**Background**

Builders of linear slides need to lock a table at standstill while a tool works on it. The table runs on a hardened round shaft. Drives and bearings alone let it creep and vibrate. We need a compact pneumatic clamp that bolts under the table, between the bearing blocks, and grips the shaft. The axis is horizontal. With the air off, the table must be free to move by hand.

**Goals**

- Hold at least 550 N along the shaft at 6 bar, with the shaft lightly oiled.
- Close at 2 bar, with less force, and open when the air is vented.
- Stay clear of the shaft when open, so that the slide can run at full speed.
- Last 4 million clampings. Wear must be taken up without stripping the clamp.
- Put no net side load on the shaft.

**Constraints**

- Shaft: 12 h6, at least 54 HRC, axis 18 mm below the table's underside.
- Table: four M5 screws on a 15 x 15 mm pattern. The fitter can shim the height.
- Air: M5 connection, usable from either side.
- Room: 55 mm across the shaft, 45 mm along it and 32 mm high. Apart from the hose fitting, nothing may stand out of the body.
- Mass: 350 g at most.
- Surroundings: indoor machines, 0 to 60 °C, some dust and damp.
- Volume: 1,000 a year.
- The maker is a precision machine shop working in small batches. It can justify one small dedicated mould or die for this product, and no more. Final setting is done by hand at a bench.

---

**How hard must it squeeze?**

The clamp holds by friction, so I start there. An oiled steel shaft gives a coefficient of about 0.10. Two flat jaws would need 550 / (2 x 0.10) = 2,750 N each. If each jaw touches the shaft on two lands 45 degrees off its axis, like a vee, the normal force is 1.41 times the jaw force. The need falls to 550 / (2 x 1.41 x 0.10) = 1,950 N. Friction is the least certain number here, so I aim for 650 N of holding. That takes 2,300 N per jaw, and I size the parts for 2,500 N.

A piston pushing straight on a jaw would need 1,950 / 0.6 = 3,250 mm², a bore of 64 mm. The room is 32 mm high. Even a 30 mm piston gives only 424 N, so the force must be multiplied.

One moving jaw against a fixed one would save nearly half the parts, but any error in position would drag the shaft sideways. I use two equal jaws whose forces cancel. The table must be free without air, so air closes the clamp and springs open it.

**A wedge that comes back**

The jaws need to move only about a tenth of a millimetre, which suits a slim wedge. I lay one cylinder in each leg of the block, parallel to the shaft. The slot is 12.5 mm wide and the block 50 mm, so each leg is 18.75 mm wide and takes a 15 mm bore. At 6 bar the piston gives 0.6 x 177 = 106 N. The spring takes 22 N of that when clamped, and I allow 8 N for seal drag, which leaves 76 N.

A plain sliding wedge loses. With friction of 0.10 on both faces and a 1.6 degree slope, 76 N becomes 76 / 0.228 = 333 N. It would also stick, because the slope is far below the friction angle. So the wedge runs between two 4 x 8 mm bearing rollers. The bare ratio is 1 / tan 1.6° = 35.8, or 2,720 N. I estimate 2,320 to 2,450 N after rolling and jaw-ring losses. A rolling wedge doesn't lock itself, so a spring can draw it back.

The outer track is parallel to the stroke and the inner one slopes. The jaw's back has the same slope, so both rollers roll without slipping and travel half the wedge's distance.

A 5 mm stroke gives 0.14 mm at the jaw. The open gap takes 0.035 mm. The give of rollers, jaw and body takes an estimated 0.067 mm, and about 0.04 mm remains for wear.

Line pressure at a roller is √(333 N/mm x 113,000 / (2π)), about 2,450 MPa. Every track must therefore be hard: O1 for the wedge, D2 for the jaw, and case-hardened 16MnCr5 for the plug behind the outer roller.

**The block around it**

The jaws try to spread the legs, and the bridge over the slot carries this in bending. It is 10.25 mm thick and 37 mm long. The lever from the jaw axis to its middle is 12.9 mm, so the stress is 2,500 x 12.9 / 648 + 2,500 / 379 = 56 MPa. Aluminium would carry that, but it gives three times as much and would eat into the 0.04 mm reserve. The mass limit allows steel, so the body is C45, nickel plated against damp.

A casting would need its own tool and still have every bore machined. At 1,000 a year I mill from bar. That asks for straight drillings from open faces, room under each tap, and both steps of a jaw's bore cut in one set-up. The top is ground with the jaw bores as reference, which sets the 18 mm.

One 2.5 mm drilling across the bridge feeds both cylinders. It meets each one through a slot in the roof, between the cap's ring and the start of the true bore, so no seal works over an edge. A second cross drilling vents the space behind the pistons through a flush filter. Both drillings end in M5 ports on each side, and set screws close the spare ones.

**Small parts with narrow jobs**

- **Caps:** stainless 303, turned, M17 x 0.75. They seat on a cone and lie 0.2 mm below the front face. The 1 mm ring sits in a 0.8 mm gap, a squeeze of 20%.
- **Pistons:** 6061-T6, turned and hard anodised, with a bought lip seal. The wedge's stud is pressed in. At 60 °C the aluminium grows 0.003 mm more than the steel, and at least 0.008 mm of interference remains.
- **Springs:** 0.9 mm wire, 12.5 mm outside, about 1.7 N/mm. They give 16 N at rest, twice the drag I allow.
- **Jaws:** turned, milled, hardened and ground. Two prongs lengthen the guide, and a dowel along their edges keeps the hollow in line with the shaft. An O-ring under the flange lifts the jaw off the shaft.
- **Cages:** they keep each pair of rollers opposite each other. Their round snap pockets and crossing slot are awkward to mill, so the one mould goes here, in acetal.
- **Adjusting plugs:** M14 x 0.5, so 15 degrees of turn moves a jaw 0.02 mm. A nylon pellet in the thread keeps the setting.

Rollers, seals, rings, dowels, pellets, screws and filter are bought in stock sizes.

**Putting it together**

The drilling plugs go in first. Each jaw gets its ring, inner roller and cage, and enters from the side; its dowel is pressed in from below. The spring follows from the front, then the piston with wedge and seal. A notch in the piston turns the wedge upright while the fitter watches its tongue enter the cage through the open cross bore. Next come the cap, the outer roller and the plug. The gaps are set on a master shaft, and the port screws and filter go in last.

**Against the brief**

- **550 N at 6 bar:** to be tested. At a friction of 0.10 I calculate 655 to 690 N. At 0.08 the low end is about 525 N, which would miss, so grease must stay off the shaft. If the oiled shaft itself gives less than 0.084, the wedge needs a slimmer slope before release, and the jaw's travel must be worked out again.
- **Closes at 2 bar:** to be tested. The piston gives 35 N. Spring and seal need about 26 N at contact.
- **Opens when vented:** to be tested, and my main worry. Rubber on a slide can drag over 40 N, which a 16 N spring would not overcome. I rely on a greased lip seal at 8 N. If it drags 16 N or more, a seal with less friction must replace it, because that drag already takes 8 of the 9 N to spare at 2 bar and leaves too little for a stronger spring.
- **Free without air:** to be tested in the same way. The price is that an air failure releases the table, so this clamp must never secure a vertical axis. On a level axis the table could be thrown by a running tool, so the fitting instructions call for two parts in the machine's air line: a non-return valve ahead of the control valve, which keeps the air in the clamp when the supply fails, and a pressure switch between the control valve and the clamp, which stops the tool. With the non-return valve fitted, shutting off the supply doesn't free the table by itself: the control valve must first be switched to vent the clamp, and the instructions say so. For work at 6 bar the switch is set to 5.5 bar. There the piston still has 0.55 x 177 - 30 = 67 N to spare, which at a friction of 0.10 holds about 655 x 67 / 76 = 577 N. Before release, a test with the supply cut must still prove that the tool stops before the grip is lost.
- **Clear of the shaft:** to be tested at fitting. The gap square to the lands is only 0.023 to 0.027 mm, and the jaws don't float. The fitter shims the block and tightens its screws while it is clamped, so that it centres on the shaft.
- **No net side load:** to be tested. The jaws are equal and opposed, but the result depends on the same centring and on equal losses. Within my estimate the two could differ by 2,450 - 2,320 = 130 N. The buyer must say what side load the shaft may take, and that answer is still open.
- **4 million clampings:** to be tested, because the roller pressure is high.
- **Wear take-up:** met, from outside at the plugs.
- **Shaft and table:** met. The jaws fit 12 h6, the axis is 18 mm under the top, and four M5 threads, full for 6 mm, lie on 15 x 15 mm.
- **Air from either side:** met.
- **Room:** met, 50 x 37 x 27.5 mm. Caps, plugs, screws and filter all lie below the surface.
- **Mass:** met, 285 g.
- **0 to 60 °C, dust and damp:** to be tested. Cold raises the seal drag, and the bare steel jaws have only a film of oil against damp. The press fit holds by calculation, and the filter and jaw rings keep dirt out.
- **Tooling:** met, one mould.

The thinnest wall is about 0.4 mm, between each spring's seat and the adjusting plug's thread. I accept it because it carries only part of the spring's 25 N. About 0.9 mm remains beside the cap threads. Air pushes on a cap's 15.5 mm seat with only 0.6 x 189 = 113 N, but tightening the cap at 3 N m loads its thread and cone with up to about 1,100 N. I estimate that this stretches the wall at under 100 MPa, which C45 carries.

design.py (build123d, millimetres) builds the pieces and their assembly, and ends with product, the parts list, where each made piece names the folder of its shop programs. Its other words: bodies: what moves as one, the first standing still; joins: how the copies of a body hold; order: each copy with the way it comes from, and how far; show: about six seconds of the product at work; stands: false if it is held, hung or bolted down; mounted: what a wall, door or bench holds; part_of: the larger machine; yearly: how many are made in a year; spec: the ratings, loads, sizes and flows of such a product; fills: oil, gas, sand, potting or vacuum in a vessel, not drawn.

FILE: design.py
"""Pneumatic clamp for a 12 mm linear shaft: air drives two roller wedges, which close two jaws; springs open it."""
from math import cos, degrees, pi, radians, tan

from build123d import *


# Housing
WIDTH, LENGTH, HEIGHT, EDGE = 50, 37, 27.5, 0.4
SLOT_W, ARCH_Z = 12.5, 11
AXIS_Z = HEIGHT - 18  # shaft, jaws and cylinders lie level
FRONT, CYL_X = -LENGTH / 2, (WIDTH + SLOT_W) / 4  # a cylinder in the middle of each leg
M3, M5 = (3, 0.5), (5, 0.8)  # ISO 261: diameter, pitch
TAP_LEAD, TAP_ROOM = 2, 1.5  # pitches that a bottoming tap goes past the full thread, and the core past the tap
MOUNT_PITCH, MOUNT_SINK = 15, 5.7  # four M5 for the slide table
MOUNT_FULL = 6  # depth of full thread
RISER_X, VENT_Y, RISER_SINK = 13, 14, 3.9  # two M3 over the upright vent drillings
RISER_FULL, RISER_DRILL, RISER_PLUG_L, RISER_PLUG_DOWN = 4, 15, 3, 0.9
FEED_Y, PORT_Z, DUCT_D = FRONT + 6.25, HEIGHT - 7, 2.5  # air and vent drillings across the bridge
PORT_FULL, PORT_SINK, PORT_PLUG_L, PORT_PLUG_DOWN = 5, 5.3, 5, 0.2  # M5 for push-in fittings
INLET_D, INLET_W, INLET_RISE, INLET_SHIFT = 10.5, 0.8, 5.25, 1.5  # slot up to the air drilling, behind the cap's ring and ahead of the cylinder's lead-in

# Cap
CAP_SINK, CAP_DOWN, CAP_EDGE = 17.2, 0.2, 0.45
CAP_THREAD, CAP_FULL, CAP_DRILL = (17, 0.75), 2.5, 4.6  # DIN 13; the tap's chips fall on into the cylinder; pitch and depths
CAP_WRENCH = (3, 1.6, 10)  # pin holes: diameter, depth, distance
CAP_TURNS, WRENCH_EDGE = (-15, -52), 0.1  # where the right and the left cap come tight, at 3 N m
SEAT_MOUTH, SEAT_D, SEAT_DEPTH, LEAD_ANGLE = 16.2, 15.5, 7.6, 30  # one cone leads the ring in and seats the cap
CAP_L, CAP_THREAD_L, NECK_D, SPIGOT_D, SPIGOT_EDGE, BREAK = 6.9, 2.75, 16.05, SEAT_D - 0.1, 0.1, 0.15
CAP_RING, CAP_GROOVE_D, CAP_GROOVE_W = (13.5, 1), SEAT_D - 1.6, 1.3  # O-ring, bore x cord
LEAD_SLOPE = tan(radians(LEAD_ANGLE))
CAP_CONE_Z, CAP_GROOVE_Z = (CAP_DRILL - CAP_DOWN + (SEAT_MOUTH - d) / 2 / LEAD_SLOPE for d in (NECK_D, SPIGOT_D))

# Piston and spring
BORE, BORE_MOUTH, STROKE = 15, 15.45, 5
PISTON_D, PISTON_L, BOSS_D, BOSS_L = BORE - 0.1, 4.5, 8, 0.5
HUB_D, HUB_L = 10.4, 3  # centres the spring
NOTCH_L, NOTCH_W, NOTCH_DEPTH, NOTCH_X = 8, 1.5, 1, 1  # a screwdriver turns the wedge upright by it; it runs out on the side of the lip
SEAL_D, SEAL_L, SEAL_LIP, SEAL_GROOVE_W, SEAL_GROOVE_Z = 11, 2, 0.15, 2.2, 1.3  # lip seal 15 x 11 x 2
SOCKET_D, SOCKET_DEPTH, SOCKET_SINK = 6, 5.3, 7.2  # H7 for the wedge's stud
SPRING_D, SPRING_WIRE, SPRING_COILS, SPRING_FREE, SPRING_L = 12.5, 0.9, 2.5, 19.5, 10  # ground ends, 16 N at rest
PISTON_Y = FRONT + CAP_DOWN + CAP_L
SPRING_Y = PISTON_Y + PISTON_L
WEDGE_Y = SPRING_Y + HUB_L
BORE_DEPTH = SPRING_Y - FRONT + STROKE
POCKET_D, POCKET_DEPTH = SPRING_D + 0.5, SPRING_Y - FRONT + SPRING_L

# Wedge, rollers and cage
WEDGE_D, SHANK_L, TONGUE_L, STUD_D, STUD_L = 8, 3.4, 12.5, SOCKET_D + 0.027, 4.6  # stud u6, tight in the warm piston too
TONGUE_X, TAPER, ROOT_R, LEAD_IN = 1.25, 1.6, 0.5, 0.4  # half the tongue at its root; slope of the inner track
STRAIGHT_X, STRAIGHT_L, LIP_L = 1, 7.2, 0.9  # sunk outer track; the lip draws crept rollers home, and passes when the plug is a turn out
ROLLER_D, ROLLER_L = 4, 8  # DIN 5402
CAGE_L, CAGE_WALL, CAGE_R, CAGE_PLAY, DRAFT = 8.4, 0.9, 1.3, 0.2, 1
CAGE_SLOT, CAGE_PITCH, CAGE_MOUTH = 2.8, 5.9, ROLLER_D - 0.1
SHOE_L, SHOE_H = 0.8, CAGE_SLOT / 2 - STRAIGHT_X  # two shoes in the slot ride on the wedge and keep the rollers opposite
CAGE_W, CAGE_H = (size + CAGE_PLAY + 2 * CAGE_WALL for size in (ROLLER_D, ROLLER_L))
JAW_Y = 10.5
SLOPE = tan(radians(TAPER))
ROLLER_Y = JAW_Y - 0.5  # at rest near the jaw's middle, so that the open jaw stands square; the rollers go half the stroke
TRACK_X = CYL_X - TONGUE_X + (ROLLER_Y - WEDGE_Y - SHANK_L) * SLOPE
INNER_X, OUTER_X = TRACK_X - ROLLER_D / 2 / cos(radians(TAPER)), CYL_X + STRAIGHT_X + ROLLER_D / 2
TUNNEL_D, TUNNEL_DEPTH = WEDGE_D + 0.5, WEDGE_Y - FRONT + SHANK_L + TONGUE_L + STROKE + 0.3

# Jaw and adjusting plug; the plug sets the gap to the shaft and takes up wear, 0.02 for 15 degrees
SHAFT_D, GAP = 12, 0.035  # the hollows take a hardened linear shaft 12 h6
PLUG_THREAD, PLUG_L, PLUG_FULL, PLUG_SINK, PLUG_EDGE = (14, 0.5), 4.25, 3.75, 14.2, 0.35  # DIN 13
PAD_D, PAD_L, PLUG_WRENCH = PLUG_THREAD[0] - 2 * PLUG_EDGE, 0.8, (2, 1.4, 8)
PELLET_D, PELLET_L, PELLET_HOLE, PELLET_Z = 2, 2, 1.9, 1.8  # the housing's thread cuts into it and squeezes it, which keeps the setting
CROSS_D, CROSS_FLOOR_X, GUIDE_D, JAW_PLAY = PLUG_THREAD[0] - PLUG_THREAD[1], 7.9, 11, 0.04  # both H7; the nickel takes 0.016 of the play
NOSE_D, NOSE_X, FLANGE_D = GUIDE_D - JAW_PLAY, 3.9, CROSS_D - JAW_PLAY
FORK_X, FORK_W, FORK_GAP = 17, 7, CAGE_H + CAGE_PLAY  # two prongs lengthen the jaw's guide and keep the cage square
RELIEF_D, RELIEF = 11, 0.18  # leaves two lands 45 degrees off the jaw's axis, which grip like a vee
LAND_L, RAMP = 6, 20  # beyond the lands the hollow opens, to lead the shaft in
JAW_RING, JAW_RING_ROOM = (GUIDE_D, 1), 0.85  # O-ring that lifts the jaw
PIN_D, PIN_OVER, PIN_L, PIN_DOWN, PIN_PILOT = 2, 0.008, 16, 1.5, 1.8  # dowel ISO 8734 m6 in an H7 hole, which the nickel closes by 0.016
PIN_X, PIN_DEPTH, PIN_PLAY = 12.8, PIN_DOWN + PIN_L + 0.5, 0.03  # along the ground front edges of both prongs
PIN_Y = JAW_Y - FORK_W / 2 - PIN_PLAY - PIN_D / 2
HOLLOW = SHAFT_D / 2 + GAP - NOSE_X
NOSE_L, JAW_L = CROSS_FLOOR_X + JAW_RING_ROOM - NOSE_X, FORK_X - NOSE_X
BACK_Z = 2 * INNER_X - TRACK_X + (JAW_Y - ROLLER_Y) * SLOPE - NOSE_X  # the roller track, on the axis; it slopes like the wedge
FORK_Z, BACK_W = BACK_Z + FLANGE_D / 2 * SLOPE + 0.05, FORK_GAP - 2 * ROOT_R  # the floor that the track is sunk in
JAW_TRAVEL = STROKE * SLOPE
PLUG_X = OUTER_X + ROLLER_D / 2 + PLUG_L

BAR, HOLD_N, JAW_N = 6, 650, 2500  # ratings: air, holding force on the shaft, force of each jaw; an oiled shaft (friction 0.1) slips at 655 to 690 N
UP, DOWN = (Align.CENTER, Align.CENTER, Align.MIN), (Align.CENTER, Align.CENTER, Align.MAX)
SIDES, FLIP = (1, -1), Rot(180, 0, 0)  # right, left; turned over
PELLET_PLACE = Location((0, PLUG_THREAD[0] / 2, PELLET_Z), (-90, 0, 0))  # on the plug, z pointing out of the thread


def point(d, angle=140):
    """Length of a drill's point."""
    return d / 2 / tan(radians(angle / 2))


def hole(d, depth, sink=0, angle=180):
    """Cuts a blind hole down from each current location, with its countersink and the drill's point."""
    Cylinder(d / 2, depth, align=DOWN, mode=Mode.SUBTRACT)
    if sink:
        Cone(d / 2, sink / 2, (sink - d) / 2, align=DOWN, mode=Mode.SUBTRACT)
    if angle < 180:
        with Locations((0, 0, -depth)):
            Cone(0, d / 2, point(d, angle), align=DOWN, mode=Mode.SUBTRACT)


def lead_in(d, mouth):
    """Cuts the cone that leads a seal into a bore."""
    Cone(d / 2, mouth / 2, (mouth - d) / 2 / LEAD_SLOPE, align=DOWN, mode=Mode.SUBTRACT)


def tap_depth(thread, full):
    return full + TAP_LEAD * thread[1]


def core_depth(thread, full):
    return tap_depth(thread, full) + TAP_ROOM * thread[1]


def tapped_hole(thread, full, sink, drill_depth=0, angle=140):
    hole(thread[0], tap_depth(thread, full), sink)
    hole(thread[0] - thread[1], drill_depth or core_depth(thread, full), angle=angle)


def wrench_holes(d, depth, distance):
    """Two pin holes in the face at z = 0."""
    with Locations(FLIP), GridLocations(distance, 0, 2, 1):
        hole(d, depth, d + 2 * WRENCH_EDGE, 118)


def groove(root_d, z, width):
    with BuildSketch(Plane.XZ) as section:
        with Locations((root_d / 2, z)):
            Rectangle(root_d, width, align=Align.MIN)
    revolve(section.sketch, Axis.Z, mode=Mode.SUBTRACT)


def rims(part, d):
    """The round edges of one diameter, from the lowest up."""
    return part.edges().filter_by(GeomType.CIRCLE).filter_by(lambda e: abs(2 * e.radius - d) < 1e-3).sort_by(Axis.Z)


def along(side, y, x=CYL_X):
    """A place on a cylinder's axis: z rearward, x outward."""
    return Plane((side * x, y, AXIS_Z), (side, 0, 0), (0, 1, 0)).location


def across(side, x, y=JAW_Y, z=AXIS_Z):
    """A place on a cross hole's axis: z outward, x rearward."""
    return Plane((side * x, y, z), (0, 1, 0), (side, 0, 0)).location


def make_housing():
    with BuildPart() as housing:
        with BuildSketch(Plane.XZ) as outline:
            Rectangle(WIDTH, HEIGHT, align=(Align.CENTER, Align.MIN))
            SlotCenterToCenter(2 * ARCH_Z, SLOT_W, rotation=90, mode=Mode.SUBTRACT)
            levels = outline.vertices().group_by(Axis.Y)
            chamfer(levels[0] + levels[-1], EDGE)
        extrude(amount=LENGTH / 2, both=True)
        ends = housing.edges().group_by(Axis.Y)
        chamfer(ends[0] + ends[-1], EDGE)
        with Locations((0, 0, HEIGHT)):
            with GridLocations(MOUNT_PITCH, MOUNT_PITCH, 2, 2):
                tapped_hole(M5, MOUNT_FULL, MOUNT_SINK)
            with Locations((RISER_X, VENT_Y), (-RISER_X, VENT_Y)):
                tapped_hole(M3, RISER_FULL, RISER_SINK, RISER_DRILL)
        for side in SIDES:
            with Locations(along(side, FRONT) * FLIP):  # cylinder
                tapped_hole(CAP_THREAD, CAP_FULL, CAP_SINK, CAP_DRILL, 180)
                hole(SEAT_D, SEAT_DEPTH)
                hole(BORE, BORE_DEPTH)
                hole(POCKET_D, POCKET_DEPTH)
                hole(TUNNEL_D, TUNNEL_DEPTH)
                with Locations((0, 0, -CAP_DRILL)):
                    lead_in(SEAT_D, SEAT_MOUTH)
                with Locations((0, 0, -SEAT_DEPTH)):
                    lead_in(BORE, BORE_MOUTH)
            with Locations(Pos(-side * INLET_SHIFT, 0, INLET_RISE) * along(side, FRONT + SEAT_DEPTH)):
                hole(INLET_D, INLET_W)
            with Locations(across(side, WIDTH / 2)):  # cross bore
                tapped_hole(PLUG_THREAD, PLUG_FULL, PLUG_SINK, WIDTH / 2 - CROSS_FLOOR_X, 180)
                hole(GUIDE_D, WIDTH / 2)
            with Locations([across(side, WIDTH / 2, y, PORT_Z) for y in (FEED_Y, VENT_Y)]):  # ports
                tapped_hole(M5, PORT_FULL, PORT_SINK)
                hole(DUCT_D, WIDTH / 2)
            with Locations(Pos(side * PIN_X, PIN_Y) * FLIP):
                hole(PIN_D, PIN_DEPTH, PIN_D + 2 * BREAK)
                hole(PIN_PILOT, PIN_DEPTH + 0.5, angle=140)
    return housing.part


def make_cap():
    with BuildPart() as cap:
        Cylinder(CAP_THREAD[0] / 2, CAP_THREAD_L, align=UP)
        chamfer(rims(cap, CAP_THREAD[0])[-1], (CAP_THREAD[0] - NECK_D) / 2)
        chamfer(rims(cap, CAP_THREAD[0])[0], CAP_EDGE)
        with Locations((0, 0, CAP_CONE_Z)):
            Cylinder(NECK_D / 2, CAP_CONE_Z - CAP_THREAD_L, align=DOWN)  # clears the tap's lead
            Cone(NECK_D / 2, SPIGOT_D / 2, CAP_GROOVE_Z - CAP_CONE_Z, align=UP)  # seat
        Cylinder(SPIGOT_D / 2, CAP_L, align=UP)
        chamfer(rims(cap, SPIGOT_D)[-1], SPIGOT_EDGE)
        groove(CAP_GROOVE_D, CAP_GROOVE_Z, CAP_GROOVE_W)
        wrench_holes(*CAP_WRENCH)
    return cap.part


def make_piston():
    with BuildPart() as piston:
        with Locations((0, 0, BOSS_L)):
            Cylinder(PISTON_D / 2, PISTON_L - BOSS_L, align=UP)
        with Locations((0, 0, PISTON_L)):
            Cylinder(HUB_D / 2, HUB_L, align=UP)
        chamfer([*rims(piston, PISTON_D), rims(piston, HUB_D)[-1]], BREAK)
        Cylinder(BOSS_D / 2, BOSS_L, align=UP)  # rests on the cap and lets the air in
        groove(SEAL_D, SEAL_GROOVE_Z, SEAL_GROOVE_W)
        with Locations((0, 0, PISTON_L + HUB_L)):
            hole(SOCKET_D, SOCKET_DEPTH, SOCKET_SINK)
        with BuildSketch(), Locations((NOTCH_X, 0)):
            SlotOverall(NOTCH_L, NOTCH_W)
        extrude(amount=NOTCH_DEPTH, mode=Mode.SUBTRACT)
    return piston.part


def make_wedge():
    tip = SHANK_L + TONGUE_L
    with BuildPart() as wedge:
        Cylinder(WEDGE_D / 2, tip, align=UP)
        chamfer(rims(wedge, WEDGE_D)[-1], LEAD_IN)
        Cylinder(STUD_D / 2, STUD_L, align=DOWN)
        chamfer(rims(wedge, STUD_D)[0], LEAD_IN)
        fillet(rims(wedge, STUD_D)[-1], ROOT_R)
        with BuildSketch(Plane.XZ) as side_view:
            Polygon((-WEDGE_D, -STUD_L), (WEDGE_D, -STUD_L), (WEDGE_D, SHANK_L), (TONGUE_X, SHANK_L), (TONGUE_X, tip),
                    (TONGUE_L * SLOPE - TONGUE_X, tip), (-TONGUE_X, SHANK_L), (-WEDGE_D, SHANK_L), align=None)
            fillet(side_view.vertices().group_by(Axis.Y)[1].sort_by(Axis.X)[1:3], ROOT_R)
            chamfer(side_view.vertices().group_by(Axis.Y)[-1], LEAD_IN)
            with Locations((STRAIGHT_X, tip - LIP_L)):
                Rectangle(WEDGE_D, STRAIGHT_L, align=(Align.MIN, Align.MAX), mode=Mode.SUBTRACT)
        extrude(amount=WEDGE_D, both=True, mode=Mode.INTERSECT)
    return wedge.part


def make_cage():
    with BuildPart() as cage:
        with BuildSketch():
            RectangleRounded(CAGE_W, CAGE_H, CAGE_R)
        extrude(amount=CAGE_L / 2, both=True, taper=DRAFT)
        with BuildSketch(Plane.XZ):  # a round pocket for each roller, which snaps in through a narrower mouth
            with GridLocations(0, CAGE_PITCH, 1, 2):
                Circle((ROLLER_D + CAGE_PLAY) / 2)
            with GridLocations(0, CAGE_PITCH + CAGE_L, 1, 2):
                Rectangle(CAGE_MOUTH, CAGE_L)
        extrude(amount=(ROLLER_L + CAGE_PLAY) / 2, both=True, mode=Mode.SUBTRACT)
        with BuildSketch(Plane.XZ):  # slot for the wedge, with a shoe at the outer front and the inner rear
            Rectangle(CAGE_L, CAGE_SLOT)
            with PolarLocations(0, 2), Locations((CAGE_W / 2 - SHOE_L, -CAGE_SLOT / 2)):
                Polygon((-SHOE_H / LEAD_SLOPE, 0), (CAGE_W / 2, 0), (CAGE_W / 2, SHOE_H), (0, SHOE_H), align=None, mode=Mode.SUBTRACT)
        extrude(amount=(ROLLER_L + CAGE_PLAY) / 2, both=True, mode=Mode.SUBTRACT)
    return cage.part


def make_jaw():
    with BuildPart() as jaw:
        with Locations((0, 0, NOSE_L)):
            Cylinder(FLANGE_D / 2, JAW_L - NOSE_L, align=UP)
        Cylinder(NOSE_D / 2, NOSE_L, align=UP)
        chamfer([rims(jaw, NOSE_D)[0], rims(jaw, FLANGE_D)[0]], BREAK)
        fillet(rims(jaw, NOSE_D)[-1], ROOT_R)
        with BuildSketch(Plane.YZ), Locations((0, FORK_Z + JAW_L / 2)):  # between the prongs
            RectangleRounded(FORK_GAP, JAW_L, ROOT_R)
        extrude(amount=FLANGE_D, both=True, mode=Mode.SUBTRACT)
        with BuildSketch(Plane.XZ), Locations([(side * (FORK_W + FLANGE_D) / 2, FORK_Z + JAW_L / 2) for side in SIDES]):  # beside them
            RectangleRounded(FLANGE_D, JAW_L, ROOT_R)
        extrude(amount=FLANGE_D, both=True, mode=Mode.SUBTRACT)
        with Locations(Location((0, 0, BACK_Z), (0, -TAPER, 0))):  # roller track
            Box(2 * FLANGE_D, BACK_W, JAW_L, align=UP, mode=Mode.SUBTRACT)
        for x, tilt in ((0, 0), (LAND_L / 2, -RAMP), (-LAND_L / 2, RAMP)):  # hollow and lead-ins
            with Locations((x, 0, HOLLOW - SHAFT_D / 2)):
                Cylinder(SHAFT_D / 2, 2 * FLANGE_D, rotation=(0, 90 + tilt, 0), mode=Mode.SUBTRACT)
        with Locations((0, 0, HOLLOW + RELIEF - RELIEF_D / 2)):
            Cylinder(RELIEF_D / 2, FLANGE_D, rotation=(0, 90, 0), mode=Mode.SUBTRACT)
    return jaw.part


def make_adjusting_plug():
    with BuildPart() as plug:
        Cylinder(PLUG_THREAD[0] / 2, PLUG_L - PAD_L, align=UP)
        chamfer(rims(plug, PLUG_THREAD[0]), PLUG_EDGE)
        Cylinder(PAD_D / 2, PLUG_L, align=UP)  # hardened roller track
        wrench_holes(*PLUG_WRENCH)
        with Locations(PELLET_PLACE):
            hole(PELLET_HOLE, PELLET_L, angle=118)
    return plug.part


def make_locking_pellet():
    with BuildPart() as pellet:
        Cylinder(PELLET_D / 2, PELLET_L, align=DOWN)
    return pellet.part


def make_return_spring():
    with BuildPart() as spring:
        Cylinder(SPRING_D / 2, SPRING_L, align=UP)
        Hole(SPRING_D / 2 - SPRING_WIRE)
    return spring.part


def make_piston_seal():
    """Drawn free: its lips stand into bore and groove."""
    inner, outer = SEAL_D / 2, BORE / 2
    with BuildPart() as seal:
        with BuildSketch(Plane.XZ):
            Polygon((inner - SEAL_LIP, 0), (inner + SEAL_LIP, 0), ((inner + outer) / 2, SEAL_L / 2), (outer - SEAL_LIP, 0),
                    (outer + SEAL_LIP, 0), (outer - SEAL_LIP / 2, SEAL_L), (inner, SEAL_L), align=None)
        revolve(axis=Axis.Z)
    return seal.part


def make_o_ring(bore, cord):
    with BuildPart() as ring:
        Torus((bore + cord) / 2, cord / 2)
    return ring.part


def make_roller():
    with BuildPart() as roller:
        Cylinder(ROLLER_D / 2, ROLLER_L)
        fillet(rims(roller, ROLLER_D), 0.25)
    return roller.part


def make_guide_pin():
    with BuildPart() as pin:
        Cylinder((PIN_D + PIN_OVER) / 2, PIN_L, align=UP)
        chamfer(rims(pin, PIN_D + PIN_OVER), BREAK)
    return pin.part


def make_set_screw(d, length):
    with BuildPart() as screw:
        Cylinder(d / 2, length, align=DOWN)
        chamfer(rims(screw, d)[0], 0.12 * d)
        with BuildSketch():
            RegularPolygon(d / 4, 6, major_radius=False)
        extrude(amount=-0.4 * length, mode=Mode.SUBTRACT)
    return screw.part


def make_vent_filter():
    with BuildPart() as vent:
        add(make_set_screw(M5[0], PORT_PLUG_L))
        Hole(DUCT_D / 3)  # the porous core
    return vent.part


def thread(size, length):
    return [{"male": True, "d": size[0], "pitch": size[1], "from": [0, 0, 0], "to": [0, 0, length]}]


def mechanism(n, side, name):
    """What moves in one leg of the housing, and how it goes in."""
    piston, cage, jaw, inner, outer, plug = (f"{name} {body}" for body in ("piston", "cage", "jaw", "inner roller", "outer roller", "plug"))
    inner_copy, outer_copy, wedge, plug_copy, pellet = f"Roller-{n}", f"Roller-{n + 2}", f"Wedge-{n}", f"Adjusting plug-{n}", f"Locking pellet-{n}"
    inward, outward, forward, rearward, upright = [-side, 0, 0], [side, 0, 0], [0, -1, 0], [0, 1, 0], [0, 0, 1]
    spin = side * degrees(1 / ROLLER_D)  # of a roller, for each mm of stroke

    def at(x, y):
        return [side * x, y, AXIS_Z]

    return {
        "bodies": [(piston, [f"Piston-{n}", f"Piston seal-{n}", wedge]), (cage, [f"Cage-{n}"]), (jaw, [f"Jaw-{n}"]), (inner, [inner_copy]), (outer, [outer_copy]),
                   (plug, [plug_copy, pellet])],
        "joins": [[wedge, f"Piston-{n}", "press"], [f"Guide pin-{n}", "Housing-1", "press"], [pellet, plug_copy, "press"],
                  *[[f"{screw}-{n}", "Housing-1", "glue"] for screw in ("Drilling plug", "Port screw")]],  # screwed in with thread sealant
        "joints": [
            # the ranges are those without a shaft; a shaft ends the piston's stroke at about 3.6
            {"name": piston, "type": "slide", "on": "frame", "moves": piston, "at": at(CYL_X, WEDGE_Y), "axis": rearward, "range": [0, STROKE]},
            # the cage floats on the wedge, and the rollers lie in its pockets between their tracks, without axles
            {"name": cage, "type": "slide", "on": "frame", "moves": cage, "at": at(CYL_X, ROLLER_Y), "axis": rearward, "range": [0, STROKE / 2]},
            {"name": outer, "type": "hinge", "on": cage, "moves": outer, "at": at(OUTER_X, ROLLER_Y), "axis": upright},
            {"name": inner, "type": "turn-slide", "on": cage, "moves": inner, "at": at(INNER_X, ROLLER_Y), "axis": inward, "about": upright,
             "range": {"slide": [0, JAW_TRAVEL / 2], "turn": sorted([0, spin * STROKE])}},
            {"name": jaw, "type": "slide", "on": "frame", "moves": jaw, "at": at(CROSS_FLOOR_X, JAW_Y), "axis": inward, "range": [0, JAW_TRAVEL]},
            # 0 is as set on a new shaft; as the lands wear, the plug goes further in, and rollers and wedge float after the jaw
            {"name": plug, "type": "screw", "on": "frame", "moves": plug, "at": at(PLUG_X, JAW_Y), "axis": outward, "pitch": PLUG_THREAD[1],
             "range": [0, 360 * PLUG_FULL / PLUG_THREAD[1]], "comes_out": True, "holds_by": [pellet, "Housing-1"]}],
        "stops": [{"joint": piston, "at": 0, "between": [f"Piston-{n}", f"Cap-{n}"]}, {"joint": piston, "at": STROKE, "between": [f"Piston-{n}", "Housing-1"]}],
        "couples": [{"follows": joint, "drive": piston, "ratio": ratio, "between": [roller, wedge], "friction": True, "planet": True}
                    for joint, ratio, roller in ((cage, 0.5, outer_copy), (outer, -spin, outer_copy), (f"{inner}.turn", spin, inner_copy))],
        "followers": [{"joint": f"{inner}.slide", "between": [inner_copy, wedge], "toward": -1}, {"joint": jaw, "between": [f"Jaw-{n}", inner_copy], "toward": -1}],
        "springs": [{"copy": f"Return spring-{n}", "from": [piston, at(CYL_X, SPRING_Y)], "to": ["frame", at(CYL_X, SPRING_Y + SPRING_L)]},
                    {"copy": f"Jaw ring-{n}", "from": ["frame", at(CROSS_FLOOR_X, JAW_Y)], "to": [jaw, at(NOSE_X + NOSE_L, JAW_Y)]}],  # squeezed rubber
        "order": [
            {"group": jaw, "steps": [{"put": [f"Jaw-{n}"]}, {"put": [f"Jaw ring-{n}"], "from": inward, "travel": 6},
                                     {"put": [inner_copy], "from": outward, "travel": 8}, {"put": [f"Cage-{n}"], "from": outward, "travel": 8}]},
            {"put": [f"@{jaw}"], "from": outward, "travel": 23},
            {"put": [f"Guide pin-{n}"], "from": [0, 0, -1], "travel": 19},
            {"put": [f"Return spring-{n}"], "from": forward, "travel": 23},
            {"group": piston, "steps": [{"put": [f"Piston-{n}"]}, {"put": [wedge], "from": rearward, "travel": 6},
                                        {"put": [f"Piston seal-{n}"], "from": forward, "travel": 6}]},
            # the tongue is watched into its cage through the open cross bore; the cage gives way to the lip
            {"put": [f"@{piston}"], "from": forward, "travel": 33, "aside": {f"Cage-{n}": [side * (TONGUE_X - STRAIGHT_X), 0, 0]}},
            {"group": f"{name} cap", "steps": [{"put": [f"Cap-{n}"]}, {"put": [f"Cap ring-{n}"], "from": rearward, "travel": 4}]},
            {"put": [f"@{name} cap"], "from": forward, "travel": 9},
            {"put": [outer_copy], "from": outward, "travel": 10},  # goes in after the wedge's lip has passed
            {"group": plug, "steps": [{"put": [plug_copy]}, {"put": [pellet], "from": [0, 0, -side], "travel": 3}]},
            {"put": [f"@{plug}"], "from": outward, "travel": 6}],
        "work": [{"drive": piston, "by": "fluid", "out": jaw, "travel": round(JAW_TRAVEL, 2), "newtons": JAW_N, "rated": round(BAR / 10 * pi * BORE**2 / 4)}],
        "loads": [{"on": f"Jaw-{n}", "newtons": HOLD_N / 2, "way": rearward, "at": at(SHAFT_D / 2, JAW_Y)},
                  {"on": plug_copy, "newtons": JAW_N, "way": outward, "at": at(PLUG_X - PLUG_L, JAW_Y)}],
        "flows": [{"of": "air", "bar": BAR, "in": [WIDTH / 2 - 1, FEED_Y, PORT_Z], "out": at(CYL_X + BORE / 2 - 1, PISTON_Y + BOSS_L / 2)},
                  {"of": "air", "bar": 0, "in": at(CYL_X + BORE / 2 - 0.5, SPRING_Y + STROKE / 2), "out": [WIDTH / 2 - 1, VENT_Y, PORT_Z]}],
    }


def both(key):
    return mechanism(1, 1, "right")[key] + mechanism(2, -1, "left")[key]


if __name__ == "__main__":
    cap, piston, wedge, cage, jaw, plug = make_cap(), make_piston(), make_wedge(), make_cage(), make_jaw(), make_adjusting_plug()
    spring, seal, cap_ring, jaw_ring = make_return_spring(), make_piston_seal(), make_o_ring(*CAP_RING), make_o_ring(*JAW_RING)
    roller, pin, pellet = make_roller(), make_guide_pin(), make_locking_pellet()
    drilling_plug, port_screw = make_set_screw(M3[0], RISER_PLUG_L), make_set_screw(M5[0], PORT_PLUG_L)
    assembly = Compound(children=[
        Location() * make_housing(),  # Housing-1
        *[along(s, FRONT + CAP_DOWN) * Rot(0, 0, s * turn) * cap for s, turn in zip(SIDES, CAP_TURNS)],  # Cap
        *[along(s, FRONT + CAP_DOWN + CAP_GROOVE_Z + CAP_GROOVE_W / 2) * cap_ring for s in SIDES],  # Cap ring
        *[along(s, PISTON_Y) * piston for s in SIDES],  # Piston
        *[along(s, PISTON_Y + SEAL_GROOVE_Z + SEAL_GROOVE_W - SEAL_L) * seal for s in SIDES],  # Piston seal
        *[along(s, WEDGE_Y) * wedge for s in SIDES],  # Wedge
        *[along(s, SPRING_Y) * spring for s in SIDES],  # Return spring
        *[across(s, CYL_X, ROLLER_Y) * cage for s in SIDES],  # Cage
        *[Pos(s * x, ROLLER_Y, AXIS_Z) * roller for x in (INNER_X, OUTER_X) for s in SIDES],  # Roller
        *[across(s, NOSE_X) * jaw for s in SIDES],  # Jaw
        *[across(s, CROSS_FLOOR_X + JAW_RING_ROOM / 2) * jaw_ring for s in SIDES],  # Jaw ring
        *[Pos(s * PIN_X, PIN_Y, PIN_DOWN) * pin for s in SIDES],  # Guide pin
        *[across(s, PLUG_X) * FLIP * plug for s in SIDES],  # Adjusting plug
        *[across(s, PLUG_X) * FLIP * PELLET_PLACE * pellet for s in SIDES],  # Locking pellet
        *[Pos(s * RISER_X, VENT_Y, HEIGHT - RISER_PLUG_DOWN) * drilling_plug for s in SIDES],  # Drilling plug
        *[across(-1, WIDTH / 2 - PORT_PLUG_DOWN, y, PORT_Z) * port_screw for y in (FEED_Y, VENT_Y)],  # Port screw
        across(1, WIDTH / 2 - PORT_PLUG_DOWN, VENT_Y, PORT_Z) * make_vent_filter(),  # Vent filter-1
    ])

product = {
    "name": "Pneumatic linear shaft clamp, 12 mm",
    "yearly": 1000,
    "part_of": "linear slide on a round shaft",
    "stands": False, "mounted": ["Housing-1"],
    "pieces": {
        "Housing": {"folder": "housing", "material": "steel C45", "finish": "satin nickel"},
        "Cap": {"folder": "cap", "material": "stainless steel 303", "finish": "#d6d7d9 stainless steel", "threads": thread(CAP_THREAD, CAP_THREAD_L)},
        "Piston": {"folder": "piston", "material": "aluminium 6061-T6", "finish": "grey anodised aluminium"},
        "Wedge": {"folder": "wedge", "material": "tool steel O1", "finish": "steel"},
        "Cage": {"folder": "cage", "material": "acetal (POM)", "finish": "white plastic"},
        "Jaw": {"folder": "jaw", "material": "tool steel D2", "finish": "ground steel"},
        "Adjusting plug": {"folder": "adjusting_plug", "material": "case-hardening steel 16MnCr5", "finish": "satin nickel",
                           "threads": thread(PLUG_THREAD, PLUG_L - PAD_L)},
        "Return spring": {"folder": "return_spring", "material": "spring steel", "finish": "steel"},
        "Roller": {"bought": "cylindrical roller 4 x 8, DIN 5402, hardened and ground", "material": "bearing steel 100Cr6", "finish": "steel"},
        "Piston seal": {"bought": "pneumatic piston lip seal 15 x 11 x 2, NBR", "material": "rubber NBR", "finish": "black rubber"},
        "Cap ring": {"bought": "ORING 13.5x1", "material": "rubber NBR"},
        "Jaw ring": {"bought": "ORING 11x1", "material": "rubber NBR"},
        "Guide pin": {"bought": "hardened dowel pin 2 m6 x 16, steel, ISO 8734", "material": "hardened steel, 60 HRC", "finish": "ground steel", "grams": 0.39},
        "Locking pellet": {"bought": "nylon thread-locking pellet 2 x 2", "material": "PA6", "finish": "blue plastic"},
        "Drilling plug": {"bought": "ISO4026 M3x3", "finish": "blackened steel"},
        "Port screw": {"bought": "ISO4026 M5x5", "finish": "blackened steel"},
        "Vent filter": {"bought": "flush vent filter M5 x 5, sintered bronze", "material": "sintered bronze", "finish": "bronze",
                        "threads": thread(M5, -PORT_PLUG_L)},
    },
    "bodies": dict([("frame", ["Housing-1"]), *both("bodies")]),
    "joins": [*both("joins"), ["Vent filter-1", "Housing-1", "glue"]],  # screwed in with a weak thread locker
    **{key: both(key) for key in ("joints", "stops", "couples", "followers", "springs")},
    "order": [{"put": ["Housing-1"]}, {"put": ["Drilling plug-1", "Drilling plug-2"], "from": [0, 0, 1], "travel": 6}, *both("order"),
              {"put": ["Port screw-1", "Port screw-2"], "from": [-1, 0, 0], "travel": 7}, {"put": ["Vent filter-1"], "from": [1, 0, 0], "travel": 7}],
    "fills": [{"in": "Housing-1", "of": "lithium EP grease NLGI 2", "litres": 0.001}],  # for life, on rollers, tracks and seals; the lands stay dry
    "show": [{"move": {"right piston": end, "left piston": end}, "seconds": seconds} for end, seconds in [(STROKE, 1.2), (STROKE, 0.6), (0, 1.2)] * 2],
    "spec": {"size": [WIDTH, LENGTH, HEIGHT], "grams": 285,
             "mates": [["Housing-1", "M5"], ["Housing-1", f"holes {MOUNT_PITCH}"], ["Jaw-1", "round shaft 12 h6"], ["Jaw-2", "round shaft 12 h6"]],
             "work": both("work"), "loads": [{"in": "Housing-1", "bar": BAR}, *both("loads")], "flows": both("flows")},
}
